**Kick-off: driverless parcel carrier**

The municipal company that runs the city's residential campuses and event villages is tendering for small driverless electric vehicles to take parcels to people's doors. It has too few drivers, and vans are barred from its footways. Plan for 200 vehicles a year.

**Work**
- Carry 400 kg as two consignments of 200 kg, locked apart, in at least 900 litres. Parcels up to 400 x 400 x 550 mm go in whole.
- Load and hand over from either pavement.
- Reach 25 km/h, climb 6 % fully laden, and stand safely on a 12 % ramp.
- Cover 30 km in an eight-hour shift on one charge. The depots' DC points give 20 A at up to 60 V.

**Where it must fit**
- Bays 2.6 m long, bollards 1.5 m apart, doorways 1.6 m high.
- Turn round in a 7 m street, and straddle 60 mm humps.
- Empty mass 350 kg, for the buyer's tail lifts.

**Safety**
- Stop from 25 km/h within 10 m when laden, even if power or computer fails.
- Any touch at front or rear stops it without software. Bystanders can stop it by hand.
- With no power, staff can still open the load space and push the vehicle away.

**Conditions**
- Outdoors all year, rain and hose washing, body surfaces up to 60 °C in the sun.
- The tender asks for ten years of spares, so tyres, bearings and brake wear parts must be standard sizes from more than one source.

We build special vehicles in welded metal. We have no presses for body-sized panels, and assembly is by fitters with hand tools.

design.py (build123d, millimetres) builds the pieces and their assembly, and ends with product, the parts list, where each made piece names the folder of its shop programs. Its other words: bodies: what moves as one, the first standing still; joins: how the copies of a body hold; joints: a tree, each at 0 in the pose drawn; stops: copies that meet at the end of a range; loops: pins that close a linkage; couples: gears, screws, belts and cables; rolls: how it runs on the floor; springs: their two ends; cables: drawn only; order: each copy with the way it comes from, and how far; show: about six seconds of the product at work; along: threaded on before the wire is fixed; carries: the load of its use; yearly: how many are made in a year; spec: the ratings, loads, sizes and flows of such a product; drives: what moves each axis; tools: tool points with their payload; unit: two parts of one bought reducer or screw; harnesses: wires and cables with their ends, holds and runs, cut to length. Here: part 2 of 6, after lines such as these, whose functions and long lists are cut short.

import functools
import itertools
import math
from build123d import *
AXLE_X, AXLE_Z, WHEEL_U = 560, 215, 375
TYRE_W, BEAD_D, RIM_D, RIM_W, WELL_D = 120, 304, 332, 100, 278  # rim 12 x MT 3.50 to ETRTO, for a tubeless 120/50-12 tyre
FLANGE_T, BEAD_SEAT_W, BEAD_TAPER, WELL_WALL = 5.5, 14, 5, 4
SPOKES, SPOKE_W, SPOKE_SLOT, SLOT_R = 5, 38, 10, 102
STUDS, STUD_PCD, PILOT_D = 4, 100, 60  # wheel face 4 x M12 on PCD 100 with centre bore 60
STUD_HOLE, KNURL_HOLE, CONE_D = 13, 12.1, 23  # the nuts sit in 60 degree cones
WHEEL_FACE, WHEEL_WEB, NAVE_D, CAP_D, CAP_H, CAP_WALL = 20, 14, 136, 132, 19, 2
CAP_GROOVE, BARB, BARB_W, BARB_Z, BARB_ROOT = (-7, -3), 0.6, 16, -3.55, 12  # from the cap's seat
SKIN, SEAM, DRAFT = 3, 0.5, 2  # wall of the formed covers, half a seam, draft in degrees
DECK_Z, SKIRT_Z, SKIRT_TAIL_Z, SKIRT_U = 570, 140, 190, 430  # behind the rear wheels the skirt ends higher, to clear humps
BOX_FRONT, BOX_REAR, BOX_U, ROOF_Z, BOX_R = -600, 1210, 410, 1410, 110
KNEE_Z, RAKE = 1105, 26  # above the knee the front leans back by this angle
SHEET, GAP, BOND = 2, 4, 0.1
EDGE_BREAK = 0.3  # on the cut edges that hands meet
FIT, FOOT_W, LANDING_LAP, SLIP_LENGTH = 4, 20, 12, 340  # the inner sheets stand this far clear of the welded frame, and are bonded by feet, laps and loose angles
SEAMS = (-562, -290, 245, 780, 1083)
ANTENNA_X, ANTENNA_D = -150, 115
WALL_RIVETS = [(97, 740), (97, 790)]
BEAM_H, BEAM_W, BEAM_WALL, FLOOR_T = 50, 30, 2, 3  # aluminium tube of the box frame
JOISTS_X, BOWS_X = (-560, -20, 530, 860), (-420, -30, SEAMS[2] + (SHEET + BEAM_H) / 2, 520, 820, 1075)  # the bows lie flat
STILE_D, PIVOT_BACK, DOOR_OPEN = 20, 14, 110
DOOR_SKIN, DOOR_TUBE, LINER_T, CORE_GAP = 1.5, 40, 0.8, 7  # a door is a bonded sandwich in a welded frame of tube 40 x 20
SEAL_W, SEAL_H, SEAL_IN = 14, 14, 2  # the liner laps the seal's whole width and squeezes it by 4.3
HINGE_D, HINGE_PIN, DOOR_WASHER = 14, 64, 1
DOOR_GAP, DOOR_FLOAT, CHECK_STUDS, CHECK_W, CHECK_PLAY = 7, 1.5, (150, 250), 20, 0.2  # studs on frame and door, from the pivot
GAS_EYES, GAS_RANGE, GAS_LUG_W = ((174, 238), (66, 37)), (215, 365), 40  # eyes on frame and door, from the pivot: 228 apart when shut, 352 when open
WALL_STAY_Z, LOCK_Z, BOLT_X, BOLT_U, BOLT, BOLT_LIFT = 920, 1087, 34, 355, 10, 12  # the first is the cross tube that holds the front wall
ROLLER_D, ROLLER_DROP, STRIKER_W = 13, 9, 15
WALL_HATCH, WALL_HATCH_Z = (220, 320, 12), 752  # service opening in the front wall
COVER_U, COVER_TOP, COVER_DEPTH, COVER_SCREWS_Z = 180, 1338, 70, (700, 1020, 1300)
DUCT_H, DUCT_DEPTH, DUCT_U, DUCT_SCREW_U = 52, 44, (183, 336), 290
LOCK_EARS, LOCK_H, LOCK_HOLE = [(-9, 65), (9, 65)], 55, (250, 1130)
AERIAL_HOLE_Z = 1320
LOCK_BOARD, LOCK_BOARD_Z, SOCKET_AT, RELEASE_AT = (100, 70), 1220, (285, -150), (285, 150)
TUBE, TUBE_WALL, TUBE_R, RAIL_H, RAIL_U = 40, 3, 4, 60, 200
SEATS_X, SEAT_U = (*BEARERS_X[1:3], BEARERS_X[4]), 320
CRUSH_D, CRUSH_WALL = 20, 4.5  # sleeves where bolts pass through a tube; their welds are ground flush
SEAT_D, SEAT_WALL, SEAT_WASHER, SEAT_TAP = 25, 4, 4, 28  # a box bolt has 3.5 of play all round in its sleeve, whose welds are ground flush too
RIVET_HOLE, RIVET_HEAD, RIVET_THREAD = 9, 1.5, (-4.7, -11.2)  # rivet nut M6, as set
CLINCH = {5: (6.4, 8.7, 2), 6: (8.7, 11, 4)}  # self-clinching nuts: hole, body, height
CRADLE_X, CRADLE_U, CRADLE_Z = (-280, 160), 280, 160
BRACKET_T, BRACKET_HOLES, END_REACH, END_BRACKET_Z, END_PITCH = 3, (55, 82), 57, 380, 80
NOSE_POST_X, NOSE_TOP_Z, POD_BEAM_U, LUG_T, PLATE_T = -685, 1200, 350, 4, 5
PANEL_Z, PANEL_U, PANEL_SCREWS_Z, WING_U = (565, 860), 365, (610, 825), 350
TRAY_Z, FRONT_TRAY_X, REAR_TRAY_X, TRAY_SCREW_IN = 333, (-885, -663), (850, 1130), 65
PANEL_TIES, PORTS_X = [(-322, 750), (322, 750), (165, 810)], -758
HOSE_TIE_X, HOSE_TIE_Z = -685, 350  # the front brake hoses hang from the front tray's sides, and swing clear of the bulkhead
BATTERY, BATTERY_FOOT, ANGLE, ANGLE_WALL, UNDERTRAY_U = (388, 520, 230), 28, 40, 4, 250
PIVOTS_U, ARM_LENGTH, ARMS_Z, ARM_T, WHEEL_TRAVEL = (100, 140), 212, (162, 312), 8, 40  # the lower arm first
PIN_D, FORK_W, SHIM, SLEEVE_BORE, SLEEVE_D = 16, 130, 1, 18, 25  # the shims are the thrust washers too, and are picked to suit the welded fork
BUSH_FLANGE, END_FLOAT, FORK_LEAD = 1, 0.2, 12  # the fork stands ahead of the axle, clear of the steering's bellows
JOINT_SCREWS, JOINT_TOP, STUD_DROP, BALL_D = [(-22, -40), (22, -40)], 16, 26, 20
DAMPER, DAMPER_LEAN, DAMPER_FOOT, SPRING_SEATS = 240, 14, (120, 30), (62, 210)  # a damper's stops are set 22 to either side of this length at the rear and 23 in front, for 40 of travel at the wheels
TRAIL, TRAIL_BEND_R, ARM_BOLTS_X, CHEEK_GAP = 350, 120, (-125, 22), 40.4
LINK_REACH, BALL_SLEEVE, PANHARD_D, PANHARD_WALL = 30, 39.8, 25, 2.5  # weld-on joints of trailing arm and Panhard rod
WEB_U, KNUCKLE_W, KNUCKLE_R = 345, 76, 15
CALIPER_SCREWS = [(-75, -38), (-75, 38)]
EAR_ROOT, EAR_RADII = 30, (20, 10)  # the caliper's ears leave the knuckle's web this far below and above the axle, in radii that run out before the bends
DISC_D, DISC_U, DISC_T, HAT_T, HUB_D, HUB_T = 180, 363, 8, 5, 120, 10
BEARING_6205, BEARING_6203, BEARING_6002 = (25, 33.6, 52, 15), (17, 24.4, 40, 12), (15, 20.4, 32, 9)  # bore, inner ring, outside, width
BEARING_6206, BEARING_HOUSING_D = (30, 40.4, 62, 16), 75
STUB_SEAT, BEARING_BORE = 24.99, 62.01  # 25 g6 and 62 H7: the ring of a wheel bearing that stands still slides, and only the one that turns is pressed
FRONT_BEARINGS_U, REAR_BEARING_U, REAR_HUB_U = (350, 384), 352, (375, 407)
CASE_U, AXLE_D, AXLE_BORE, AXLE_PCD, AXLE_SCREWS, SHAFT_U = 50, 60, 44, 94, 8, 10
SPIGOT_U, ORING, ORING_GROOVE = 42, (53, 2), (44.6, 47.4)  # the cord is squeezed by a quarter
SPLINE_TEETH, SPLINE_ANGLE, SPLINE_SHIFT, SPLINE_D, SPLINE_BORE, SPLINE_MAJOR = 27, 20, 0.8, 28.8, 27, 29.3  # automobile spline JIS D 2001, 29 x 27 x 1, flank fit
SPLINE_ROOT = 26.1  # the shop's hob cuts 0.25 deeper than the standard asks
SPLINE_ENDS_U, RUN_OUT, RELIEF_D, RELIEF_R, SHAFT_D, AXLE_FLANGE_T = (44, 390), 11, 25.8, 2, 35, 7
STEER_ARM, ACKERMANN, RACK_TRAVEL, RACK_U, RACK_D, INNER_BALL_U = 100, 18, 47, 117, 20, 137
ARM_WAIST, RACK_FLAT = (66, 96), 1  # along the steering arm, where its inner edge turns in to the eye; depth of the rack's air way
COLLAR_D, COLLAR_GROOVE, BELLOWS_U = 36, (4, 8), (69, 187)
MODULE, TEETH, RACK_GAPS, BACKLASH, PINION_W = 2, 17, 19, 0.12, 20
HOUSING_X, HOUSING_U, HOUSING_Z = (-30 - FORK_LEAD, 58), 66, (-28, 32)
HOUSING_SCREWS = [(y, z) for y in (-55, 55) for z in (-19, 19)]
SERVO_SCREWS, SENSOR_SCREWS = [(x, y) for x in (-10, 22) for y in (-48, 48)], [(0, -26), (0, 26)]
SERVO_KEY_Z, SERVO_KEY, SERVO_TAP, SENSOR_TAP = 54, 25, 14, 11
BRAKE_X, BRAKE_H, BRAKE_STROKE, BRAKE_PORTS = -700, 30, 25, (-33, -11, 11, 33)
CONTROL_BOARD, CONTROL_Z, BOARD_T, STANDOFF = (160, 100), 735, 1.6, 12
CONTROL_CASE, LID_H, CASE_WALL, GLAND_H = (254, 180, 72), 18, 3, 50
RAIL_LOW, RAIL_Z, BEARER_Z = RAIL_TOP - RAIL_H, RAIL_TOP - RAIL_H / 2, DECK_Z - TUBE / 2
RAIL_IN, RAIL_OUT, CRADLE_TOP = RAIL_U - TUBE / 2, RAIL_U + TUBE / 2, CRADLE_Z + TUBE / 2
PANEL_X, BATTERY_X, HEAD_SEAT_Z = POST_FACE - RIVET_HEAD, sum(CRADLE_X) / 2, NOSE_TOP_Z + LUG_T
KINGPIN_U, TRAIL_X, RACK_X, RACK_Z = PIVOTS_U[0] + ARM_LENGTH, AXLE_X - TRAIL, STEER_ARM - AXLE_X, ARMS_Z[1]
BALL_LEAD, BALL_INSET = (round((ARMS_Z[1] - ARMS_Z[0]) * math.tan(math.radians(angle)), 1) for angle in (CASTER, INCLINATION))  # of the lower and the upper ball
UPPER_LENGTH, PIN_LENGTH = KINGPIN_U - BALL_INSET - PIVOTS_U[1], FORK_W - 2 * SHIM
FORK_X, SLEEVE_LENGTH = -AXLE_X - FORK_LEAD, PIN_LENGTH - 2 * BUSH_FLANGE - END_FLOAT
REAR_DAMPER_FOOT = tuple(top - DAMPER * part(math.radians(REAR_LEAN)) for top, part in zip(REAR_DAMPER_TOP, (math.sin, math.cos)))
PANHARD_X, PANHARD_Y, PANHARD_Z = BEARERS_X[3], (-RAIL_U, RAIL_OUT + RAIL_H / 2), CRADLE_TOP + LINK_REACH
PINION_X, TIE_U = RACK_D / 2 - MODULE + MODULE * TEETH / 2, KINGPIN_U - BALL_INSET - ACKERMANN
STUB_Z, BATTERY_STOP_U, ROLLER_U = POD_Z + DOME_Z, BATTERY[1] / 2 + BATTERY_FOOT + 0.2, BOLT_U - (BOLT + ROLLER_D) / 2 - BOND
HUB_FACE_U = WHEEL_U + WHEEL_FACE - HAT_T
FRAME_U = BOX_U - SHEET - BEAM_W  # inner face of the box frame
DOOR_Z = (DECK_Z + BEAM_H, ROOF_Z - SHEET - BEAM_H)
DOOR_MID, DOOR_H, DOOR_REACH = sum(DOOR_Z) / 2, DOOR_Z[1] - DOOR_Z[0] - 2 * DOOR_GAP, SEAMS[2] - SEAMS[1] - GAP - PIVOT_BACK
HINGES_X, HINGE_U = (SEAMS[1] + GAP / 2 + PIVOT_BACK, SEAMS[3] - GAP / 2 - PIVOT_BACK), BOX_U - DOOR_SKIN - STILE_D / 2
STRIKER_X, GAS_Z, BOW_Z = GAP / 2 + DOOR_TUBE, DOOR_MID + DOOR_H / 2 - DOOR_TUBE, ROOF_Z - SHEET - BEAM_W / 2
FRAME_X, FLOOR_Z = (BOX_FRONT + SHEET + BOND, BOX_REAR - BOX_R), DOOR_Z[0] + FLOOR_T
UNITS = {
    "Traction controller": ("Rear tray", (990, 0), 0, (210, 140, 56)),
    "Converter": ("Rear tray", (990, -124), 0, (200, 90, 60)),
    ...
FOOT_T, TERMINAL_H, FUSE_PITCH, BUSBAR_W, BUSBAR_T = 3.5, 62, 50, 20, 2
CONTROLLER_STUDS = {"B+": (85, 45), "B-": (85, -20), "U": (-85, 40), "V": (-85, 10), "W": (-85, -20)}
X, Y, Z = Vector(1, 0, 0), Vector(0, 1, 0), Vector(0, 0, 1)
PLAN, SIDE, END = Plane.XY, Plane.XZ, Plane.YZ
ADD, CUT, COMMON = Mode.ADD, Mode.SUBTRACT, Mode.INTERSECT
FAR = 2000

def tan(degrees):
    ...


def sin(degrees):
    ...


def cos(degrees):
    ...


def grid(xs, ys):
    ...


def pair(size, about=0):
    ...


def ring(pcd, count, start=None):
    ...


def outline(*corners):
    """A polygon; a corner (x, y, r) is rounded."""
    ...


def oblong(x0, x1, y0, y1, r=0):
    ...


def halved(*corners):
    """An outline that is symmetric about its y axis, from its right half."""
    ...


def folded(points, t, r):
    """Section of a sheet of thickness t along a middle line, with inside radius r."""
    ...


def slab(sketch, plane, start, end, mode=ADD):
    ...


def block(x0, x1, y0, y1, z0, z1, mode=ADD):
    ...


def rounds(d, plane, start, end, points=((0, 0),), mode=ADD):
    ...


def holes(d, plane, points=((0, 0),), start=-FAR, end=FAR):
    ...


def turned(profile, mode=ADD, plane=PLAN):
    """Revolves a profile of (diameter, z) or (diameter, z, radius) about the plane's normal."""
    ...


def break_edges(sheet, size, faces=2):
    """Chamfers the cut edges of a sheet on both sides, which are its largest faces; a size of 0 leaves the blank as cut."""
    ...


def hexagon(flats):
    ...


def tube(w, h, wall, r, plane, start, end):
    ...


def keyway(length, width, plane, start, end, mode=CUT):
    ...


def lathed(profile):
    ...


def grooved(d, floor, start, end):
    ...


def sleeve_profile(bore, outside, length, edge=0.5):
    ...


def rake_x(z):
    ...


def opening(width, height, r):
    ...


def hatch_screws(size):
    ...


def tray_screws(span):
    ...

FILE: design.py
def unit_place(name):
    carrier, (a, b), turn, _ = UNITS[name]
    seat = Plane((PANEL_X - BRACKET_T, a, b), x_dir=-Y, z_dir=-X) if carrier == "Equipment panel" else Plane((a, b, TRAY_Z))
    return seat.location * Rot(0, 0, turn)


def unit_feet(name):
    length, width, _ = UNITS[name][3]
    return grid(pair(length / 2 + 7), pair(width / 2 - 10) if width > 50 and length > 100 else [0])


def unit_screws(carrier):
    return [unit_place(name) * Pos(*foot, FOOT_T) for name in UNITS if UNITS[name][0] == carrier for foot in unit_feet(name)]


def board_holes(size):
    return grid(pair(size[0] / 2 - 5), pair(size[1] / 2 - 5))


def tray_holes(carrier):
    return [(s.position.X, s.position.Y) for s in unit_screws(carrier)]


def tray(span, carrier):
    u, top = RAIL_IN - RIVET_HEAD - BRACKET_T / 2, RAIL_Z + 15 - TRAY_Z
    with BuildPart() as p:
        slab(folded([(-u, top), (-u, -BRACKET_T / 2), (u, -BRACKET_T / 2), (u, top)], BRACKET_T, BRACKET_T), END, *span)
        holes(6.6, SIDE, grid(tray_screws(span), [RAIL_Z - TRAY_Z]))
        holes(CLINCH[5][0], PLAN, tray_holes(carrier))
    return p.part


def make_front_tray():  # its sides keep the wheels' spray off the fuse box and the brake
    with BuildPart() as p:
        add(tray(FRONT_TRAY_X, "Front tray"))
        slab(oblong(FRONT_TRAY_X[0] + 35, FRONT_TRAY_X[0] + 80, RAIL_LOW - TRAY_Z - 42, RAIL_LOW - TRAY_Z, 12), SIDE, *pair(FAR), CUT)  # cable port
        holes(6, SIDE, grid(pair(8, HOSE_TIE_X), [HOSE_TIE_Z - TRAY_Z]))  # for the ties of the brake hoses
        holes(5.5, PLAN, tray_holes("Brake bed"))
    return p.part


def make_rear_tray():  # its closed sides keep the wheels' spray off the power units
    return tray(REAR_TRAY_X, "Rear tray")


def make_brake_bed():  # under the front tray; carries the pushrod's force from master cylinder to servo
    ys = [y for _, y in tray_holes("Brake bed")]
    with BuildPart() as p:
        slab(oblong(*pair(38, BRAKE_X), min(ys) - 10, max(ys) + 10, 6), PLAN, -ARM_T, 0)
        holes(5, PLAN, tray_holes("Brake bed"))
    return p.part


CASE_FEET, LID_SCREWS = grid(pair(CONTROL_CASE[0] / 2 + 7), pair(60)), grid(*[pair(side / 2 - 9) for side in CONTROL_CASE[:2]])


def make_equipment_panel():
    with BuildPart() as p:
        slab(oblong(*pair(PANEL_U), *PANEL_Z, 10), PLAN, -BRACKET_T, 0)
        holes(6.6, PLAN, grid(pair(RAIL_U) + pair(WING_U), PANEL_SCREWS_Z))
        holes(CLINCH[5][0], PLAN, [(s.position.Y, s.position.Z) for s in unit_screws("Equipment panel")])
        holes(6, PLAN, [(y + side, z) for y, z in PANEL_TIES for side in pair(8)])  # for cable ties
        holes(5, PLAN, [(y, CONTROL_Z + z) for y, z in CASE_FEET])
    return p.part


def make_undertray(edge=EDGE_BREAK):
    with BuildPart() as p:
        slab(oblong(CRADLE_X[0] - 16, CRADLE_X[1] + 16, *pair(CRADLE_U), 10), PLAN, -SHEET, 0)
        holes(12, PLAN, grid(pair(120, BATTERY_X), pair(120)))  # drains
        break_edges(p.part, edge)
        holes(6.6, PLAN, grid(CRADLE_X, pair(UNDERTRAY_U)))
    return p.part


def busbar(pitch):
    with BuildPart() as p:
        slab(oblong(-BUSBAR_W / 2, pitch + BUSBAR_W / 2, *pair(BUSBAR_W / 2), 5), PLAN, 0, BUSBAR_T)
        holes(8.5, PLAN, [(0, 0), (pitch, 0)])
    return p.part


def make_fuse_busbar():
    return busbar(UNITS["Contactor"][1][0] - UNITS["Main fuse"][1][0] - FUSE_PITCH)


def make_controller_busbar():
    return busbar(UNITS["Contactor"][1][1] - CONTROLLER_STUDS["B+"][1])


def bare_board(size):
    with BuildPart() as p:
        block(*pair(size[0] / 2), *pair(size[1] / 2), 0, BOARD_T)
        holes(3.2, PLAN, board_holes(size))
    return p.part


def make_control_board():
    return bare_board(CONTROL_BOARD)


def make_lock_board():
    return bare_board(LOCK_BOARD)


# ---- Suspension

PIVOT_SLEEVE = [(SLEEVE_BORE, 0.5), (SLEEVE_BORE + 1, 0), (SLEEVE_D, 0), (SLEEVE_D, SLEEVE_LENGTH), (SLEEVE_BORE + 1, SLEEVE_LENGTH), (SLEEVE_BORE, SLEEVE_LENGTH - 0.5)]
PIVOT_PIN = [(0, 22), (10, 22), (10, 0), (PIN_D - 1.05, 0), (PIN_D - 0.05, 0.5), (PIN_D - 0.05, PIN_LENGTH - 0.5),
             (PIN_D - 1.05, PIN_LENGTH), (10, PIN_LENGTH), (10, PIN_LENGTH - 22), (0, PIN_LENGTH - 22)]


def make_pivot_sleeve():
    return lathed(PIVOT_SLEEVE)


def make_pivot_pin():
    return lathed(PIVOT_PIN)


def make_lower_wishbone():
    """Origin on the pivot, in line with the axle; y runs out to the ball joint. The left one is turned over."""
    edge = [(42, SLEEVE_D / 2), (42, 22), (54, 45, 20), (54, ARM_LENGTH - 68, 40)]
    with BuildPart() as p:
        slab(outline(*edge, *[(x - BALL_LEAD, ARM_LENGTH - 24, 8) for x in (32, -32)], *[(-x, *rest) for x, *rest in reversed(edge)]), PLAN, *pair(ARM_T / 2))
        slab(oblong(-12, 12, 36, 84, 10), PLAN, *pair(FAR), CUT)
        holes(10.5, PLAN, [(x - BALL_LEAD, ARM_LENGTH + y) for x, y in JOINT_SCREWS])
    return p.part


def make_upper_wishbone():
    """The spring stands between its two legs; the rear one is cranked forward to the sleeve. The left one is turned over."""
    root, edge = SLEEVE_D / 2, [(58, 75, 40), (32, UPPER_LENGTH - 24, 8)]
    with BuildPart() as p:
        slab(outline((58 - FORK_LEAD, root), (58, 48, 30), *edge, *[(-x, *rest) for x, *rest in reversed(edge)], (-58, root)), PLAN, *pair(ARM_T / 2))
        slab(outline((34 - FORK_LEAD, root), (34, 40, 30), (34, 95, 30), (-34, 95, 30), (-34, root)), PLAN, *pair(FAR), CUT)
        holes(10.5, PLAN, [(x, UPPER_LENGTH + y) for x, y in JOINT_SCREWS])
    return p.part


def make_wishbone_rib():
    (out, up), toe = DAMPER_FOOT, ARM_LENGTH - 54
    with BuildPart() as p:
        slab(outline((24, ARM_T / 2), (toe, ARM_T / 2), (toe, 14), (out + 15, up + 17, 14), (out - 12, up + 17, 14), (24, 12)), PLAN, *pair(LUG_T / 2))
        holes(10.5, PLAN, [DAMPER_FOOT])
    return p.part


def make_right_knuckle():
    """Origin on the wheel's axis, as far out as the lower ball. The upper flange runs on as the steering arm, which is waisted to pass the spring at full lock."""
    low, high = (z - AXLE_Z - STUD_DROP - ARM_T / 2 for z in ARMS_Z)
    web, half, root = WEB_U - KINGPIN_U, KNUCKLE_W / 2, 8
    (ear_x, ear_z), tie = CALIPER_SCREWS[1], TIE_U - KINGPIN_U
    waist = [(ARM_WAIST[0], -BALL_INSET - 20, 35), (ARM_WAIST[1], tie - 19, 14)]
    foot, head = low + ARM_T / 2 + KNUCKLE_R, high - ARM_T / 2 - KNUCKLE_R  # the web is flat between these
    with BuildPart() as p:
        slab(folded([(root, low), (web - ARM_T / 2, low), (web - ARM_T / 2, high), (root, high)], ARM_T, KNUCKLE_R), END, *pair(half))
        slab(outline((-half, root), *[(x, -20, 14) for x in pair(18, -BALL_LEAD)], (half, root)), PLAN, *pair(ARM_T / 2, low))
        slab(outline((-half, root), (-18, -BALL_INSET - 20, 14), *waist, (STEER_ARM + 18, tie - 19, 14), (STEER_ARM + 18, tie + 14, 14), (half, root)), PLAN, *pair(ARM_T / 2, high))
        slab(outline((0, foot), (0, head), (-half, head), (-half, EAR_ROOT, EAR_RADII[1]), (ear_x - 12, ear_z + 18, 10), (ear_x - 12, ear_z - 13, 10), (-58, 20, 8), (-58, -20, 8),
                     (ear_x - 12, 13 - ear_z, 10), (ear_x - 12, -ear_z - 18, 10), (-half, -EAR_ROOT, EAR_RADII[0]), (-half, foot)), SIDE, -web, ARM_T - web)
        holes(25.2, SIDE)
        holes(9, SIDE, CALIPER_SCREWS)
        holes(12.1, PLAN, [(STEER_ARM, tie), (0, -BALL_INSET)], start=0)
        holes(12.1, PLAN, [(-BALL_LEAD, 0)], end=0)
    return p.part


def make_left_knuckle():
    with BuildPart() as p:
        mirror(make_right_knuckle(), SIDE)
    return p.part


def spindle_end(d, shoulder):
    """From a seat or spline down to the relief and the M20 x 1.5 thread of a hub nut."""
    return [(d, shoulder - 0.5), (d - 1, shoulder), (17.6, shoulder), (17.6, shoulder + 3), (20, shoulder + 3), (20, shoulder + 17), (18, shoulder + 18), (0, shoulder + 18)]


# Parts on a wheel's axis are drawn with z as the distance from the centre plane
INNER_U, OUTER_U = FRONT_BEARINGS_U
WASHER_U, CIRCLIP_U, FLANGE_U = OUTER_U + BEARING_6205[3], REAR_BEARING_U + BEARING_6206[3], CASE_U + AXLE_FLANGE_T
STUB_AXLE = [(0, WEB_U - 12), (23, WEB_U - 12), (25, WEB_U - 11), (25, WEB_U), (33, WEB_U), (33, INNER_U), (STUB_SEAT, INNER_U), *spindle_end(STUB_SEAT, WASHER_U - 1)]
SEAL_LAND, SHAFT_SEAT = (SHAFT_D - 0.12, REAR_BEARING_U - 16, REAR_BEARING_U), (30.01, REAR_BEARING_U, SPLINE_ENDS_U[1] - RUN_OUT)  # ground: diameter, from, to
RELIEFS_U = (SPLINE_ENDS_U[0], SPLINE_ENDS_U[0] + RUN_OUT), (SPLINE_ENDS_U[1], SHAFT_SEAT[2])  # for the hob, from the teeth to the shoulder
RELIEFS = [[(SPLINE_D, teeth), (RELIEF_D, teeth), (RELIEF_D, shoulder, RELIEF_R)] for teeth, shoulder in RELIEFS_U]
HALF_SHAFT = [(0, SHAFT_U), (SPLINE_D - 2, SHAFT_U), (SPLINE_D, SHAFT_U + 1), *RELIEFS[0], *grid([33], (RELIEFS_U[0][1], CASE_U + 10)), (SHAFT_D, CASE_U + 18),
              (SHAFT_D, SEAL_LAND[1]), *[(d, z) for d, *span in (SEAL_LAND, SHAFT_SEAT) for z in span], *reversed(RELIEFS[1]), *spindle_end(SPLINE_D, REAR_HUB_U[1] - 1)]
SPIGOT_D, SEAL_BORE, SPIGOT_STOCK = 55.95, 47, 1  # finished after welding, as is the bearing's bore
AXLE_TUBE = [(AXLE_BORE, SPIGOT_U), (55, SPIGOT_U), (SPIGOT_D, SPIGOT_U + 0.5), *grooved(SPIGOT_D, ORING[0], *ORING_GROOVE), (SPIGOT_D, CASE_U),
             *grid([SPIGOT_D + SPIGOT_STOCK], (CASE_U, FLANGE_U)), (AXLE_D, FLANGE_U), (AXLE_D, REAR_BEARING_U),
             (SEAL_BORE + 1, REAR_BEARING_U), (SEAL_BORE, REAR_BEARING_U - 0.5), (SEAL_BORE, REAR_BEARING_U - 8), (AXLE_BORE, REAR_BEARING_U - 8)]
BEARING_HOUSING = [(AXLE_D + 0.2, WEB_U), (BEARING_HOUSING_D, WEB_U), (BEARING_HOUSING_D, CIRCLIP_U + 6), (BEARING_BORE + 1, CIRCLIP_U + 6), (BEARING_BORE, CIRCLIP_U + 5.5),
                   *grooved(BEARING_BORE, 65, CIRCLIP_U + 2.15, CIRCLIP_U), (BEARING_BORE, REAR_BEARING_U), (AXLE_D + 0.2, REAR_BEARING_U)]  # groove to DIN 472
HUB_FLANGE = [(HUB_D - 1, HUB_FACE_U - HUB_T), (HUB_D, HUB_FACE_U - HUB_T + 0.5), (HUB_D, HUB_FACE_U - 1), (HUB_D - 2, HUB_FACE_U),
              (PILOT_D - 0.1, HUB_FACE_U), (PILOT_D - 0.1, HUB_FACE_U + 9), (PILOT_D - 2, HUB_FACE_U + 10)]
FRONT_HUB = [(53, INNER_U), (64, INNER_U), (64, HUB_FACE_U - HUB_T - 2), (68, HUB_FACE_U - HUB_T), *HUB_FLANGE, (53, HUB_FACE_U + 10), (51.98, HUB_FACE_U + 9.5),
             (51.98, OUTER_U), (46, OUTER_U), (46, INNER_U + 15), (51.98, INNER_U + 15), (51.98, INNER_U + 0.5)]
REAR_HUB = [(31, REAR_HUB_U[0]), (56, REAR_HUB_U[0]), (56, HUB_FACE_U - HUB_T - 2), (60, HUB_FACE_U - HUB_T), *HUB_FLANGE, (48, HUB_FACE_U + 10), (48, REAR_HUB_U[1]),
            (SPLINE_BORE, REAR_HUB_U[1]), (SPLINE_BORE, SHAFT_SEAT[2] + 5), (30.04, SHAFT_SEAT[2] + 3), (30.04, REAR_HUB_U[0] + 0.5)]
DISC = [(HUB_D + 2, DISC_U), (DISC_D, DISC_U), (DISC_D, DISC_U + DISC_T), (HUB_D + 10, DISC_U + DISC_T), (HUB_D + 10, HUB_FACE_U + HAT_T - 1),
        (HUB_D + 8, HUB_FACE_U + HAT_T), (PILOT_D + 1.1, HUB_FACE_U + HAT_T), (PILOT_D + 0.1, HUB_FACE_U + HAT_T - 0.5), (PILOT_D + 0.1, HUB_FACE_U + 1), (PILOT_D + 2, HUB_FACE_U), (HUB_D + 2, HUB_FACE_U)]
BEARING_SPACER = sleeve_profile(25.2, 32, OUTER_U - INNER_U - BEARING_6205[3])
HUB_SPACER = sleeve_profile(30.2, 39, REAR_HUB_U[0] - CIRCLIP_U)


def make_stub_axle():
    return lathed(STUB_AXLE)


def make_axle_tube():
    return lathed(AXLE_TUBE)


def make_bearing_housing():
    return lathed(BEARING_HOUSING)


def make_bearing_spacer():
    return lathed(BEARING_SPACER)


def make_hub_spacer():
    return lathed(HUB_SPACER)


def key_seat(z):
    return Plane((0, 0, z), x_dir=Z, z_dir=X)


def spline_corners(inner, outer, play=0):
    """The teeth of the half shafts' spline between two diameters; its short involutes are drawn as chords"""
    def involute(angle):
        return math.tan(angle) - angle

    def corner(d, k, side):
        half = (math.pi / 2 + 2 * SPLINE_SHIFT * tan(SPLINE_ANGLE) + play) / SPLINE_TEETH + involute(math.radians(SPLINE_ANGLE)) - involute(math.acos(SPLINE_TEETH * cos(SPLINE_ANGLE) / d))
        angle = 360 * (k + 0.5) / SPLINE_TEETH + side * math.degrees(half)
        return d / 2 * cos(angle), d / 2 * sin(angle)
    return [corner(d, k, side) for k in range(SPLINE_TEETH) for side in pair(1) for d in (outer, (inner + outer) / 2, inner)[::side]]


HUB_SPLINE = spline_corners(SPLINE_BORE - 0.2, SPLINE_MAJOR, 0.04)
SPLINES_U = (SHAFT_U, SPLINE_ENDS_U[0]), (SPLINE_ENDS_U[1], REAR_HUB_U[1] - 1)


def make_half_shaft():
    with BuildSketch() as gaps:
        Circle(SPLINE_D / 2 + 1)
        add(outline(*spline_corners(SPLINE_ROOT, SPLINE_D + 0.1)), mode=CUT)
    with BuildPart() as p:
        turned(HALF_SHAFT)
        for span in SPLINES_U:
            slab(gaps.sketch, PLAN, *span, CUT)
    return p.part


def make_front_hub():
    with BuildPart() as p:
        turned(FRONT_HUB)
        holes(KNURL_HOLE, PLAN, ring(STUD_PCD, STUDS))
    return p.part


def make_rear_hub():
    with BuildPart() as p:
        turned(REAR_HUB)
        holes(KNURL_HOLE, PLAN, ring(STUD_PCD, STUDS))
        slab(outline(*HUB_SPLINE), PLAN, 0, FAR, CUT)
    return p.part


def make_brake_disc():
    with BuildPart() as p:
        turned(DISC)
        holes(STUD_HOLE, PLAN, ring(STUD_PCD, STUDS))
    return p.part


def trailing_line():
    nose = TRAIL_X + LINK_REACH + TUBE / 2
    return [(PANHARD_X + 35, -RAIL_U), (nose, -RAIL_U), (nose, RAIL_U), (AXLE_X + 45, RAIL_U)]


def make_trailing_arm():
    """A U on one ball joint, so that the axle can rise and roll; its long left leg carries the Panhard rod."""
    with BuildPart() as p:
        with BuildLine() as path:
            FilletPolyline(trailing_line(), radius=TRAIL_BEND_R)
        with BuildSketch(Plane(path.line @ 0, x_dir=Y, z_dir=path.line % 0)):
            RectangleRounded(TUBE, TUBE, TUBE_R)
            RectangleRounded(TUBE - 2 * TUBE_WALL, TUBE - 2 * TUBE_WALL, TUBE_R - TUBE_WALL, mode=CUT)
        sweep()
        holes(CRUSH_D, SIDE, [(AXLE_X + x, 0) for x in ARM_BOLTS_X])
    return p.part


def make_panhard_rod():
    with BuildPart() as p:
        rounds(PANHARD_D, PLAN, LINK_REACH, PANHARD_Y[1] - PANHARD_Y[0] - LINK_REACH)
        holes(PANHARD_D - 2 * PANHARD_WALL, PLAN)
    return p.part


def make_axle_cheek():
    x, z = REAR_DAMPER_FOOT
    low = CRADLE_Z - AXLE_Z - 17
    with BuildPart() as p:
        slab(outline((x - 17, low, 5), (42, low, 5), (42, 42, 38), (-30, 42, 30), (-52, z + 17, 10), (x - 17, z + 17, 15)), PLAN, *pair(LUG_T / 2))
        holes(AXLE_D + 0.4, PLAN)
        holes(10.5, PLAN, [REAR_DAMPER_FOOT, *grid(ARM_BOLTS_X, [CRADLE_Z - AXLE_Z])])
    return p.part


def make_axle_flange(t=AXLE_FLANGE_T):
    with BuildPart() as p:
        rounds(AXLE_PCD + 26, PLAN, AXLE_FLANGE_T - t, AXLE_FLANGE_T)
        holes(SPIGOT_D + SPIGOT_STOCK + 0.25, PLAN)
        holes(9, PLAN, ring(AXLE_PCD, AXLE_SCREWS))
    return p.part


def make_caliper_bracket():
    ear_x, ear_z = CALIPER_SCREWS[1]
    with BuildPart() as p:
        slab(outline((42, -42, 36), (42, 42, 36), (ear_x - 12, ear_z + 14, 10), (ear_x - 12, ear_z - 13, 10), (-58, 20, 8), (-58, -20, 8),
                     (ear_x - 12, 13 - ear_z, 10), (ear_x - 12, -ear_z - 14, 10)), PLAN, -ARM_T, 0)
        holes(AXLE_D + 0.4, PLAN)
        holes(9, PLAN, CALIPER_SCREWS)
    return p.part


# ---- Wheel

LIP = RIM_W / 2
BEAD_Z = LIP - FLANGE_T
TYRE_BED = [(WELL_D, 14, 3), (BEAD_D + 0.4, BEAD_Z - BEAD_SEAT_W - 5, 3), (BEAD_D - 2 * BEAD_SEAT_W * tan(BEAD_TAPER), BEAD_Z - BEAD_SEAT_W, 3),
            (BEAD_D, BEAD_Z, 2.5), (RIM_D, BEAD_Z, 3.5)]  # one half: well, hump, bead seat and flange
RIM_HALF = [*TYRE_BED, (RIM_D, LIP - 1.5), (RIM_D - 3, LIP)]
RIM_OUTSIDE = [(d, -z, *r) for d, z, *r in reversed(RIM_HALF)] + RIM_HALF
WHEEL_TOP = WHEEL_FACE + WHEEL_WEB
WHEEL_DISH = [(298, LIP), (288, 40), (NAVE_D, WHEEL_TOP)]
WHEEL_BARREL = [(WELL_D - 2 * WELL_WALL - 1, WHEEL_FACE), (WELL_D - 2 * WELL_WALL + 1, -17), (BEAD_D - 12, -30), (BEAD_D - 9, 5 - LIP), (BEAD_D - 2, -LIP)]
WHEEL = [*RIM_OUTSIDE, *WHEEL_DISH, (PILOT_D + 1, WHEEL_TOP), (PILOT_D, WHEEL_TOP - 0.5), *grooved(PILOT_D, PILOT_D + 2, *[WHEEL_TOP + z for z in CAP_GROOVE[::-1]]),
         (PILOT_D, WHEEL_FACE + 1), (PILOT_D + 2, WHEEL_FACE), *WHEEL_BARREL]


def wheel_windows():
    """Cuts the five windows and the slot in each spoke, opening outward with the casting's draft."""
    def opening(grow):
        with BuildSketch() as sketch:
            Circle(WELL_D / 2 - 9 + grow)
            Circle(NAVE_D / 2 - grow, mode=CUT)
            with PolarLocations(0, SPOKES):
                Rectangle(FAR, SPOKE_W - 2 * grow, align=(Align.MIN, Align.CENTER), mode=CUT)
            fillet(sketch.vertices(), 12 + grow)
            with PolarLocations(SLOT_R, SPOKES):
                SlotCenterToCenter(42, SPOKE_SLOT + 2 * grow)
        return sorted(sketch.faces(), key=lambda f: round(math.degrees(math.atan2(f.center().Y, f.center().X)) + 10) % 360)
    with BuildPart() as windows:
        for low, high in zip(opening(0), opening(2)):
            loft([PLAN.offset(WHEEL_FACE - 5) * low, PLAN.offset(LIP) * high])
    add(windows.part, mode=CUT)


def make_wheel():
    with BuildPart() as p:
        turned(WHEEL)
        wheel_windows()
        with Locations([(x, y, WHEEL_TOP) for x, y in ring(STUD_PCD, STUDS)]):
            CounterSinkHole(STUD_HOLE / 2, CONE_D / 2, 2 * WHEEL_WEB, 60)
        holes(11.5, END, end=0)  # valve hole to ETRTO
    return p.part


CAP_SPIGOT_D, CAP_UNDER = PILOT_D - 0.2, CAP_H - CAP_WALL
CAP_OUTSIDE = [(CAP_D, 0), (CAP_D, 1.5), (CAP_D - 2, CAP_H, 5), (0, CAP_H)]
CAP_INSIDE = [(0, CAP_UNDER), (PILOT_D - 4.2, CAP_UNDER, CAP_WALL / 2), (PILOT_D - 3.7, -6), (CAP_SPIGOT_D - 0.8, -6), (CAP_SPIGOT_D, -2.8), (CAP_SPIGOT_D, 0),
              (PILOT_D + 1.4, 0), (PILOT_D + 1.8, CAP_UNDER, CAP_WALL / 2), (CAP_D - 2 - 2 * CAP_WALL, CAP_UNDER, 3), (CAP_D - 2 * CAP_WALL, 0)]


def make_wheel_cap():
    """Two barbs on tongues of its spigot snap into the wheel's bore; their 45 degree backs bear on the groove's edge and draw the cap home."""
    root, crest = PILOT_D - 2, PILOT_D + 2 * BARB
    with BuildPart() as p:
        turned([(root, -6), (CAP_SPIGOT_D - 0.8, -6), (crest, BARB_Z - 0.3), (crest, BARB_Z), (root, BARB_Z + (crest - root) / 2)])
        block(*pair(BARB_W / 2), *pair(FAR), *pair(FAR), COMMON)
        turned(CAP_OUTSIDE + CAP_INSIDE)
        for side in pair(1):  # slots that free the tongues
            slab(outline(*[(side * (BARB_W / 2 + x), z) for x, z in ((0, -7), (0, 0), (0.3, BARB_ROOT), (2, BARB_ROOT), (2.5, -7))]), SIDE, *pair(PILOT_D / 2 + 2), CUT)
        slab(halved((6, 0), (5, 2)), END, -FAR, -PILOT_D, CUT)  # notch for a screwdriver
    return p.part


# ---- Steering gear; the origin is the middle of the rack

PINION_BLANK = [(0, -23), (14, -23), (15.01, -22.5), (15.01, -12), (20, -12), (20, -PINION_W / 2), (MODULE * (TEETH + 2), -PINION_W / 2), (MODULE * (TEETH + 2), PINION_W / 2),
                (23, PINION_W / 2), (23, 12), (17.01, 12), (17.01, 24.5), (16, 25), (13.98, 25), (13.98, 69), (12, 70), (0, 70)]
RACK_BLANK = [(0, 20 - RACK_U), (12, 20 - RACK_U), (12, -RACK_U), (RACK_D - 1.05, -RACK_U), (RACK_D - 0.05, 0.5 - RACK_U), (RACK_D - 0.05, RACK_U - 0.5),
              (RACK_D - 1.05, RACK_U), (12, RACK_U), (12, RACK_U - 20), (0, RACK_U - 20)]
PINION_BORES = [(39.98, 12), (39, -12), (31.98, -21), (24, HOUSING_Z[0])]  # diameter, floor; bearing seats are N7
RACK_BUSH = [(RACK_D + 1.05, -15), (RACK_D + 2.07, -15), (RACK_D + 3.07, -14.5), (RACK_D + 3.07, 0), (COLLAR_D, 0), *grooved(COLLAR_D, COLLAR_D - 1.5, *COLLAR_GROOVE),
             (COLLAR_D, 10), (COLLAR_D - 2, 11), (30, 11), (30, 1.5), (RACK_D + 1.05, 1.5), (RACK_D + 0.05, 1), (RACK_D + 0.05, -14.5)]


def make_rack_bush():  # its collar carries the bellows, and stops the inner joint 2.5 beyond the rack's travel
    return lathed(RACK_BUSH)


def housing_plan():
    front, back = HOUSING_X
    return outline((front, -HOUSING_U), (20, -HOUSING_U, 8), (back, -56, 8), (back, 56, 8), (20, HOUSING_U, 8), (front, HOUSING_U))


def make_steering_housing():
    with BuildPart() as p:
        slab(housing_plan(), PLAN, *HOUSING_Z)
        holes(RACK_D + 3, SIDE)
        for d, floor in PINION_BORES:
            holes(d, PLAN, [(PINION_X, 0)], start=floor)
        turned([(0, HOUSING_Z[1] - 0.5), (PINION_BORES[0][0], HOUSING_Z[1] - 0.5), (41, HOUSING_Z[1]), (0, HOUSING_Z[1])], CUT, Plane((PINION_X, 0, 0)))
        holes(8, END, HOUSING_SCREWS, end=HOUSING_X[0] + 17)
        holes(6, PLAN, [(PINION_X + x, y) for x, y in SERVO_SCREWS], start=HOUSING_Z[1] - SERVO_TAP)
        holes(4, PLAN, [(PINION_X + x, y) for x, y in SENSOR_SCREWS], end=HOUSING_Z[0] + SENSOR_TAP)
    return p.part


def make_rack():
    pitch, line = math.pi * MODULE, RACK_D / 2 - MODULE
    flank = [(line + up, pitch / 4 + up * tan(20)) for up in (-1.25 * MODULE, 2 * MODULE)]
    with BuildPart() as p:
        turned(RACK_BLANK)
        with BuildSketch(SIDE):
            with GridLocations(0, pitch, 1, RACK_GAPS):
                add(outline(*[(x, -z) for x, z in flank], *reversed(flank)))
        extrude(amount=RACK_D, both=True, mode=CUT)
        block(*pair(RACK_D), RACK_D / 2 - RACK_FLAT, RACK_D, *pair(FAR), CUT)  # over this flat, air passes the bushes from one bellows to the other
    return p.part


def tooth_gap():
    """One gap of an involute pinion, about the x axis."""
    pitch_r = MODULE * TEETH / 2
    base_r = pitch_r * cos(20)

    def point(r, side):
        pressure = math.acos(min(base_r / r, 1))
        half = (math.pi * MODULE / 2 + BACKLASH) / 2 / pitch_r + math.tan(pressure) - pressure - tan(20) + math.radians(20)
        return r * math.cos(half), side * r * math.sin(half)
    root, tip = pitch_r - 1.25 * MODULE, pitch_r + 1.25 * MODULE
    with BuildSketch() as gap:
        with BuildLine():
            for side in pair(1):
                Line(point(root, side), point(base_r, side))
                Spline([point(base_r + (tip - base_r) * (k / 5) ** 2, side) for k in range(6)])
            Line(point(root, -1), point(root, 1))
            Line(point(tip, -1), point(tip, 1))
        make_face()
    return gap.sketch

def make_pinion():
    with BuildPart() as p:
        turned(PINION_BLANK)
        with BuildSketch():
            with PolarLocations(0, TEETH):
                add(tooth_gap())
        extrude(amount=PINION_W / 2, both=True, mode=CUT)
        keyway(SERVO_KEY, 5, key_seat(SERVO_KEY_Z), 4, 10)  # key 5 x 5 to DIN 6885
    return p.part


# ---- Cargo box

def box_tube(w, h, plane, start, end):
    tube(w, h, BEAM_WALL, 0, plane, start, end)


CHECKS_X, HINGE_OUT = (HINGES_X[0] + CHECK_STUDS[0], HINGES_X[1] - CHECK_STUDS[0]), HINGE_U - FRAME_U - BEAM_W / 2


def make_left_box_sill():
    with BuildPart() as p:
        box_tube(BEAM_W, BEAM_H, END, *FRAME_X)
        holes(HINGE_D, PLAN, grid(HINGES_X, [-HINGE_OUT]))
        holes(SPRING_PIN_D, SIDE, grid(HINGES_X, [0]))
    return p.part


def make_right_box_sill():
    with BuildPart() as p:
        mirror(make_left_box_sill(), SIDE)
        holes(20.5, SIDE, [(RELEASE_AT[0], 0)])
    return p.part


def frame_rake_x(z):
    return rake_x(z) + (SHEET + BOND) / cos(RAKE)


def make_left_cant_rail():
    with BuildPart() as p:
        box_tube(BEAM_W, BEAM_H, END, *FRAME_X)
        split(bisect_by=Plane((frame_rake_x(DOOR_Z[1] + BEAM_H / 2), 0, 0), z_dir=(cos(RAKE), 0, -sin(RAKE))))
        holes(HINGE_D, PLAN, grid(HINGES_X, [-HINGE_OUT]))
        holes(RIVET_HOLE, SIDE, grid(HINGES_X, [0]), end=0)
        holes(6.6, PLAN, grid(CHECKS_X, [-HINGE_OUT]), end=0)
        holes(11, PLAN, grid(CHECKS_X, [-HINGE_OUT]), start=0)  # for the driver, before the roof goes on
        holes(22, SIDE, grid(CHECKS_X, [5]), end=0)  # for a key, from inside the box
    return p.part


def make_right_cant_rail():
    with BuildPart() as p:
        mirror(make_left_cant_rail(), SIDE)
    return p.part


def make_cross_tube():
    with BuildPart() as p:
        box_tube(BEAM_W, BEAM_H, SIDE, *pair(FRAME_U))
    return p.part


def make_seat_tube():
    with BuildPart() as p:
        add(make_cross_tube())
        holes(11, PLAN, grid([0], pair(SEAT_U)))
        holes(SEAT_D, PLAN, grid([0], pair(SEAT_U)), start=0)
    return p.part


def make_seat_insert():  # all six are drilled and tapped from one jig once the frame is welded
    with BuildPart() as p:
        rounds(SEAT_D, PLAN, 0, BEAM_H - BEAM_WALL - 0.5)
        holes(10, PLAN, end=SEAT_TAP)
    return p.part


def make_pillar():
    with BuildPart() as p:
        box_tube(BEAM_H, BEAM_W, PLAN, 0, DOOR_Z[1] - DOOR_Z[0])
    return p.part


def make_front_pillar():
    with BuildPart() as p:
        box_tube(BEAM_H, BEAM_W, PLAN, 0, KNEE_Z - DOOR_Z[0])
    return p.part


RAKED_LENGTH = (DOOR_Z[1] - KNEE_Z) / cos(RAKE)


def make_raked_pillar():
    with BuildPart() as p:
        box_tube(BEAM_H, BEAM_W, PLAN, -BEAM_H, RAKED_LENGTH + BEAM_H)
        split(bisect_by=Plane((0, 0, 0), z_dir=(-sin(RAKE), 0, cos(RAKE))))
        split(bisect_by=Plane((0, 0, RAKED_LENGTH), z_dir=(sin(RAKE), 0, -cos(RAKE))))
    return p.part


def door_line(back, z):
    """The knee and the top corner of a line that runs this far behind the box's front edge."""
    return (BOX_FRONT + back, KNEE_Z - back * tan(RAKE / 2)), (rake_x(z) + back / cos(RAKE), z)


def make_side_skin(edge=EDGE_BREAK):
    end, top, back = SEAMS[4] + GAP / 2 - SEAM, ROOF_Z - SHEET, SEAMS[0] - GAP / 2 - BOX_FRONT
    with BuildPart() as p:
        slab(outline((BOX_FRONT, DECK_Z), (end, DECK_Z), (end, DOOR_Z[0]), (BOX_FRONT + back, DOOR_Z[0]), *door_line(back, DOOR_Z[1]),
                     (end, DOOR_Z[1]), (end, top), *reversed(door_line(0, top))), PLAN, *pair(SHEET / 2))
        break_edges(p.part, edge)
    return p.part


def make_right_side_skin(edge=EDGE_BREAK):
    with BuildPart() as p:
        add(make_side_skin(edge))
        holes(20.5, PLAN, [(RELEASE_AT[0], DECK_Z + BEAM_H / 2)])  # key of the door release
    return p.part


def make_front_panel(edge=EDGE_BREAK):
    low, high, end = DOOR_Z[0] + SEAM, DOOR_Z[1] - SEAM, SEAMS[1] - GAP / 2
    with BuildPart() as p:
        slab(outline((SEAMS[0] + GAP / 2, low, 2), (end, low, 2), (end, high, 2), *reversed(door_line(SEAMS[0] + GAP / 2 - BOX_FRONT, high))), PLAN, *pair(SHEET / 2))
        break_edges(p.part, edge)
    return p.part


def make_rear_panel(edge=EDGE_BREAK):
    with BuildPart() as p:
        slab(oblong(SEAMS[3] + GAP / 2, SEAMS[4] - GAP / 2, DOOR_Z[0] + SEAM, DOOR_Z[1] - SEAM, 2), PLAN, *pair(SHEET / 2))
        break_edges(p.part, edge)
    return p.part


def make_rear_wall(edge=EDGE_BREAK):
    start, x, u = SEAMS[4] + GAP / 2, BOX_REAR - SHEET / 2, BOX_U - SHEET / 2
    with BuildPart() as p:
        slab(folded([(start, -u), (x, -u), (x, u), (start, u)], SHEET, BOX_R - SHEET), PLAN, DECK_Z, ROOF_Z - SHEET)
        break_edges(p.part, edge, faces=10)
        holes(5.1, END, WALL_RIVETS)
    return p.part


WALL_SEAT = Plane((BOX_FRONT + SHEET, 0, WALL_HATCH_Z), x_dir=Y, z_dir=X)


def make_front_wall():
    with BuildPart() as p:
        slab(folded([(BOX_FRONT + SHEET / 2, DECK_Z), *door_line(SHEET / 2, ROOF_Z - SHEET - 0.6)], SHEET, SHEET), SIDE, *pair(BOX_U - SHEET - BOND))
        slab(opening(*WALL_HATCH), WALL_SEAT, -10, 10, CUT)
        holes(CLINCH[6][0], WALL_SEAT, hatch_screws(WALL_HATCH), -10, 10)
    return p.part


def make_roof(edge=EDGE_BREAK):
    front = rake_x(ROOF_Z - SHEET)
    with BuildPart() as p:
        slab(outline((front, -BOX_U), (BOX_REAR, -BOX_U, BOX_R), (BOX_REAR, BOX_U, BOX_R), (front, BOX_U)), PLAN, -SHEET, 0)
        break_edges(p.part, edge)
        holes(20.5, PLAN, [(ANTENNA_X, 0)])
    return p.part


def make_floor():
    u, step, front, inside = FRAME_U - FIT, FRAME_X[1] + FIT, FRAME_X[0] + FIT, SHEET + FIT
    with BuildPart() as p:
        slab(outline((front, inside - BOX_U), *[(BOX_REAR - inside, y, BOX_R - inside) for y in pair(BOX_U - inside)], (front, BOX_U - inside)), PLAN, -FLOOR_T, 0)
        for side in pair(1):  # clear of the pillars
            block(-FAR, step, *sorted((side * u, side * FAR)), *pair(FAR), CUT)
        holes(20.5, PLAN, [SOCKET_AT, RELEASE_AT])
    return p.part


def make_door_landing():  # carries the seals behind a pair of doors; it laps pillars and cant rail, and its foot covers the floor's edge
    reach, half = SEAMS[2] - HINGES_X[0], SHEET / 2
    rim = SEAL_W + 2 * SEAL_IN
    with BuildPart() as p:
        slab(folded([(-FOOT_W, FLOOR_Z + half), (-half, FLOOR_Z + half), (-half, DOOR_Z[1] + LANDING_LAP)], SHEET, SHEET), END, *pair(reach + 65))
        for side in pair(1):
            slab(oblong(*sorted((side * (GAP / 2 + rim), side * (reach - STILE_D / 2 - SEAL_W - SEAL_IN))), *pair(DOOR_H / 2 - rim, DOOR_MID), 8), SIDE, *pair(FAR), CUT)
    return p.part


def make_partition():  # stands on its foot and laps the front of the middle bow
    low = FLOOR_Z + SHEET / 2
    with BuildPart() as p:
        slab(folded([(-FOOT_W, low), (0, low), (0, ROOF_Z - SHEET - FIT)], SHEET, SHEET), SIDE, *pair(FRAME_U - SHEET - FIT))
        for side in pair(1):  # clear of the landings' feet
            block(*pair(FAR), *sorted((side * (FRAME_U - FOOT_W - FIT), side * FAR)), 0, FLOOR_Z + SHEET + FIT, CUT)
        holes(4.5, END, [(side * (BOLT_U + u), LOCK_Z + z) for side in pair(1) for u, z in LOCK_EARS])
        holes(20, END, grid(pair(LOCK_HOLE[0]), [LOCK_HOLE[1]]) + [(0, AERIAL_HOLE_Z)])
        holes(4.2, END, [(y, LOCK_BOARD_Z + z) for y, z in board_holes(LOCK_BOARD)])
        holes(4.5, END, COVER_SCREWS + DUCT_SCREWS)
    return p.part


COVER_SCREWS, DUCT_SCREWS = grid(pair(COVER_U + 14), COVER_SCREWS_Z), grid(pair(DUCT_SCREW_U), pair(DUCT_H / 2 + 14, LOCK_HOLE[1]))


def hat(u, depth):
    half = [(u, depth), (u, SHEET / 2), (u + 24, SHEET / 2)]
    return folded([(-x, y) for x, y in reversed(half)] + half, SHEET, SHEET)


def make_board_cover():  # keeps parcels off the lock board, its socket and lead, and the release cables; y is the height
    with BuildPart() as p:
        slab(hat(COVER_U, COVER_DEPTH), SIDE, -COVER_TOP, -FLOOR_Z - 1)
        block(*pair(FAR), *pair(DUCT_H / 2 + 25, LOCK_HOLE[1]), 0, 14, CUT)
        holes(4.5, PLAN, COVER_SCREWS)
    return p.part


def make_lock_duct():  # from the board cover to a lock
    with BuildPart() as p:
        slab(hat(DUCT_H / 2, DUCT_DEPTH), END, *DUCT_U)
        holes(4.5, PLAN, grid([DUCT_SCREW_U], pair(DUCT_H / 2 + 14)))
    return p.part


def make_slip_angle():  # bonded into a corner between two sheets, wherever they have come to stand
    with BuildPart() as p:
        slab(outline((0, 0), (FOOT_W, 0), (FOOT_W, SHEET), (SHEET, SHEET), (SHEET, FOOT_W), (0, FOOT_W)), PLAN, *pair(SLIP_LENGTH / 2))
    return p.part


def make_door(edge=EDGE_BREAK):
    """The outer skin. Origin on the pivot at half height; x runs to the lock, y inward."""
    with BuildPart() as p:
        slab(oblong(-PIVOT_BACK, DOOR_REACH, *pair(DOOR_H / 2)), SIDE, STILE_D / 2, STILE_D / 2 + DOOR_SKIN)
        break_edges(p.part, edge)
    return p.part


COPE_X, LOCK_STILE_X, DOOR_RAIL_Z = 6, DOOR_REACH - DOOR_TUBE / 2, (DOOR_H - DOOR_TUBE) / 2


def make_door_rail():  # coped to the round stile and mitred to the lock stile
    with BuildPart() as p:
        box_tube(STILE_D, DOOR_TUBE, END, COPE_X, DOOR_REACH + DOOR_TUBE)
        split(bisect_by=Plane((LOCK_STILE_X, 0, 0), z_dir=Z - X))
        holes(STILE_D, PLAN)
        holes(RIVET_HOLE, PLAN, [(CHECK_STUDS[1], 0)], start=0)  # for the check above, a drain below
    return p.part


def make_lock_stile():
    with BuildPart() as p:
        box_tube(DOOR_TUBE, STILE_D, PLAN, *pair(DOOR_H))
        for end in pair(1):
            split(bisect_by=Plane((0, 0, end * DOOR_RAIL_Z), z_dir=X - end * Z))
    return p.part


def make_door_liner():  # the inner skin, and one flat face for the seal; x runs to the lock, y up; the slots round the two lugs are filled with sealant
    lugs = (DOOR_REACH - DOOR_TUBE - LUG_T / 2, LOCK_Z - ROLLER_DROP, LUG_T, STRIKER_W), (GAS_EYES[1][0], GAS_Z - LUG_T / 2, GAS_LUG_W, LUG_T)
    with BuildPart() as p:
        slab(oblong(0, DOOR_REACH, *pair(DOOR_H / 2), 2), PLAN, *pair(LINER_T / 2))
        for x, z, width, height in lugs:
            slab(oblong(*pair(width / 2 + 3, x), *pair(height / 2 + 3, z - DOOR_MID), 2), PLAN, *pair(FAR), CUT)
    return p.part


STILE_LENGTH = DOOR_H + 2 * (DOOR_GAP - BUSH_FLANGE) - DOOR_WASHER - DOOR_FLOAT  # the flange of its lower bush stands on the washer
CHECK_STUD = [(6, 0), (10, 0), (10, 4.7), (15, 4.7), (15, 6), (6, 6)]
PIN_ENDS = 0.5 - BEAM_H / 2, 0.5 - BEAM_H / 2 + HINGE_PIN
DOOR_PIN = [(0, PIN_ENDS[0]), (HINGE_D - 1.05, PIN_ENDS[0]), (HINGE_D - 0.05, PIN_ENDS[0] + 0.5), (HINGE_D - 0.05, PIN_ENDS[1] - 1), (HINGE_D - 2.05, PIN_ENDS[1]), (0, PIN_ENDS[1])]


def make_door_stile():
    with BuildPart() as p:
        rounds(STILE_D, PLAN, *pair(STILE_LENGTH / 2))
        holes(STILE_D - 2 * SHEET, PLAN)
    return p.part


def make_door_pin():
    """It passes both walls of sill or cant rail. A spring pin behind the skin holds the lower one; the upper one hangs on a screw that is reached only inside the box"""
    with BuildPart() as p:
        turned(DOOR_PIN)
        holes(6.2, SIDE)
    return p.part


def make_check_stud():
    return lathed(CHECK_STUD)


def make_door_check():  # lies in the gap over a door; the end of its slot stops the door
    (a, b), slot = CHECK_STUDS, CHECK_STUD[1][0] + 2 * CHECK_PLAY
    shut, wide = b - a - 3, math.hypot(a - b * cos(DOOR_OPEN), b * sin(DOOR_OPEN)) - CHECK_PLAY
    with BuildPart() as p:
        slab(oblong(-12, wide + 12, *pair(CHECK_W / 2), 8), PLAN, *pair(SHEET / 2))
        holes(slot, PLAN)
        keyway(wide - shut + slot, slot, Plane(((shut + wide) / 2, 0, 0)), *pair(SHEET))
    return p.part


def door_lug(reach, width, hole):
    """From its hole, this far inside the pivot, to its lap weld inside the door's frame."""
    with BuildPart() as p:
        side = [(-9, STRIKER_W / 2, 3), (reach - STILE_D, width / 2), (reach + STILE_D / 2 - BEAM_WALL, width / 2, 3)]
        slab(outline(*[(x, -y, *r) for x, y, *r in side], *reversed(side)), PLAN, -LUG_T, 0)
        holes(hole, PLAN)
    return p.part


def make_striker():  # carries the roller on its z axis
    return door_lug(HINGE_U - ROLLER_U, STRIKER_W, 5)


def make_spring_lug():  # for the outer eye of a gas spring
    return door_lug(GAS_EYES[1][1], GAS_LUG_W, 6.2)


def make_spring_bracket():  # for the inner eye of a gas spring; its foot is welded to a roof bow
    foot = BOWS_X[1] - BEAM_H / 2 - HINGES_X[0] - GAS_EYES[0][0] - LUG_T / 2
    with BuildPart() as p:
        slab(folded([(-12, -LUG_T / 2), (foot, -LUG_T / 2), (foot, BOW_Z + 6 - GAS_Z)], LUG_T, 6), SIDE, *pair(30))
        for side in pair(1):  # clear of the spring's tube
            slab(outline((-12, side * 8), (24, side * 30), (-12, side * 30)), PLAN, *pair(FAR), CUT)
        holes(6.2, PLAN)
    return p.part


# ---- Bought parts, drawn to their sizes

CAP_HEADS = {3: (5.5, 2.5), 4: (7, 3), 5: (8.5, 4), 6: (10, 5), 8: (13, 6), 10: (16, 8), 12: (18, 10)}  # ISO 4762: head, key
NUTS = {4: (7, 3.2), 5: (8, 4.7), 8: (13, 6.8), 10: (16, 8.4), 12: (18, 10.8)}  # ISO 4032: flats, height


def make_cap_screw(d, length):
    head, key = CAP_HEADS[d]
    with BuildPart() as p:
        turned([(0, -length), (0.8 * d, -length), (d, 0.1 * d - length), (d, 0), (head, 0), (head, d), (0, d)])
        slab(hexagon(key), PLAN, 0.45 * d, d, CUT)
    return p.part


def make_hex_bolt(length, d=10):  # ISO 4017
    with BuildPart() as p:
        rounds(d, PLAN, -length, 0)
        slab(hexagon(NUTS[d][0]), PLAN, 0, {10: 6.4, 12: 7.5}[d])
    return p.part


def make_nut(d, flats=None, height=None, collar=0):
    flats, height = flats or NUTS[d][0], height or NUTS[d][1]
    with BuildPart() as p:
        slab(hexagon(flats), PLAN, 0, height)
        if collar:
            rounds(flats - 1, PLAN, height, height + collar)
        holes(d, PLAN)
    return p.part


FLANGE_NUTS = {8: (13, 8, 17.9, 1.2)}  # DIN 6923: flats, height, flange, its edge


def make_flange_nut(d):  # without its teeth
    flats, height, flange, edge = FLANGE_NUTS[d]
    with BuildPart() as p:
        slab(hexagon(flats), PLAN, 0, height)
        turned([(0, 0), (flange, 0), (flange, edge), (flats - 1, 2 * edge), (0, 2 * edge)])
        holes(d, PLAN)
    return p.part


def make_rivet_nut():  # without the collar that it folds behind the wall
    neck, end = RIVET_THREAD
    return lathed([(6, end), (RIVET_HOLE, end), (RIVET_HOLE, 0), (13, 0), (13, RIVET_HEAD), (7.2, RIVET_HEAD), (7.2, neck), (6, neck)])


def make_clinch_nut(d):
    hole, body, height = CLINCH[d]
    return lathed([(d, -0.9), (hole, -0.9), (hole, 0), (body, 0), (body, height), (d, height)])


def make_o_ring():
    with BuildPart() as p:
        Torus(sum(ORING) / 2, ORING[1] / 2)
    return p.part


def make_bellows():
    """z is the distance from the centre plane. The lip of its large cuff lies in the groove of the rack bush."""
    (start, end), lip = BELLOWS_U, [HOUSING_U + z for z in COLLAR_GROOVE]
    folds = [(44 - 7 * (k % 2), start + 13 + 6 * k) for k in range(15)]
    return lathed([(COLLAR_D + 4, start), (COLLAR_D + 4, start + 9), *folds, (17, end - 10), (17, end), (12, end), (12, end - 11),
                   *[(d - 3, z) for d, z in reversed(folds)], (COLLAR_D, start + 9), *grooved(COLLAR_D, COLLAR_D - 1.4, lip[1] - 0.1, lip[0] + 0.1), (COLLAR_D, start)])


def make_ring(bore, outside, length):
    return lathed([(bore, 0), (outside, 0), (outside, length), (bore, length)])
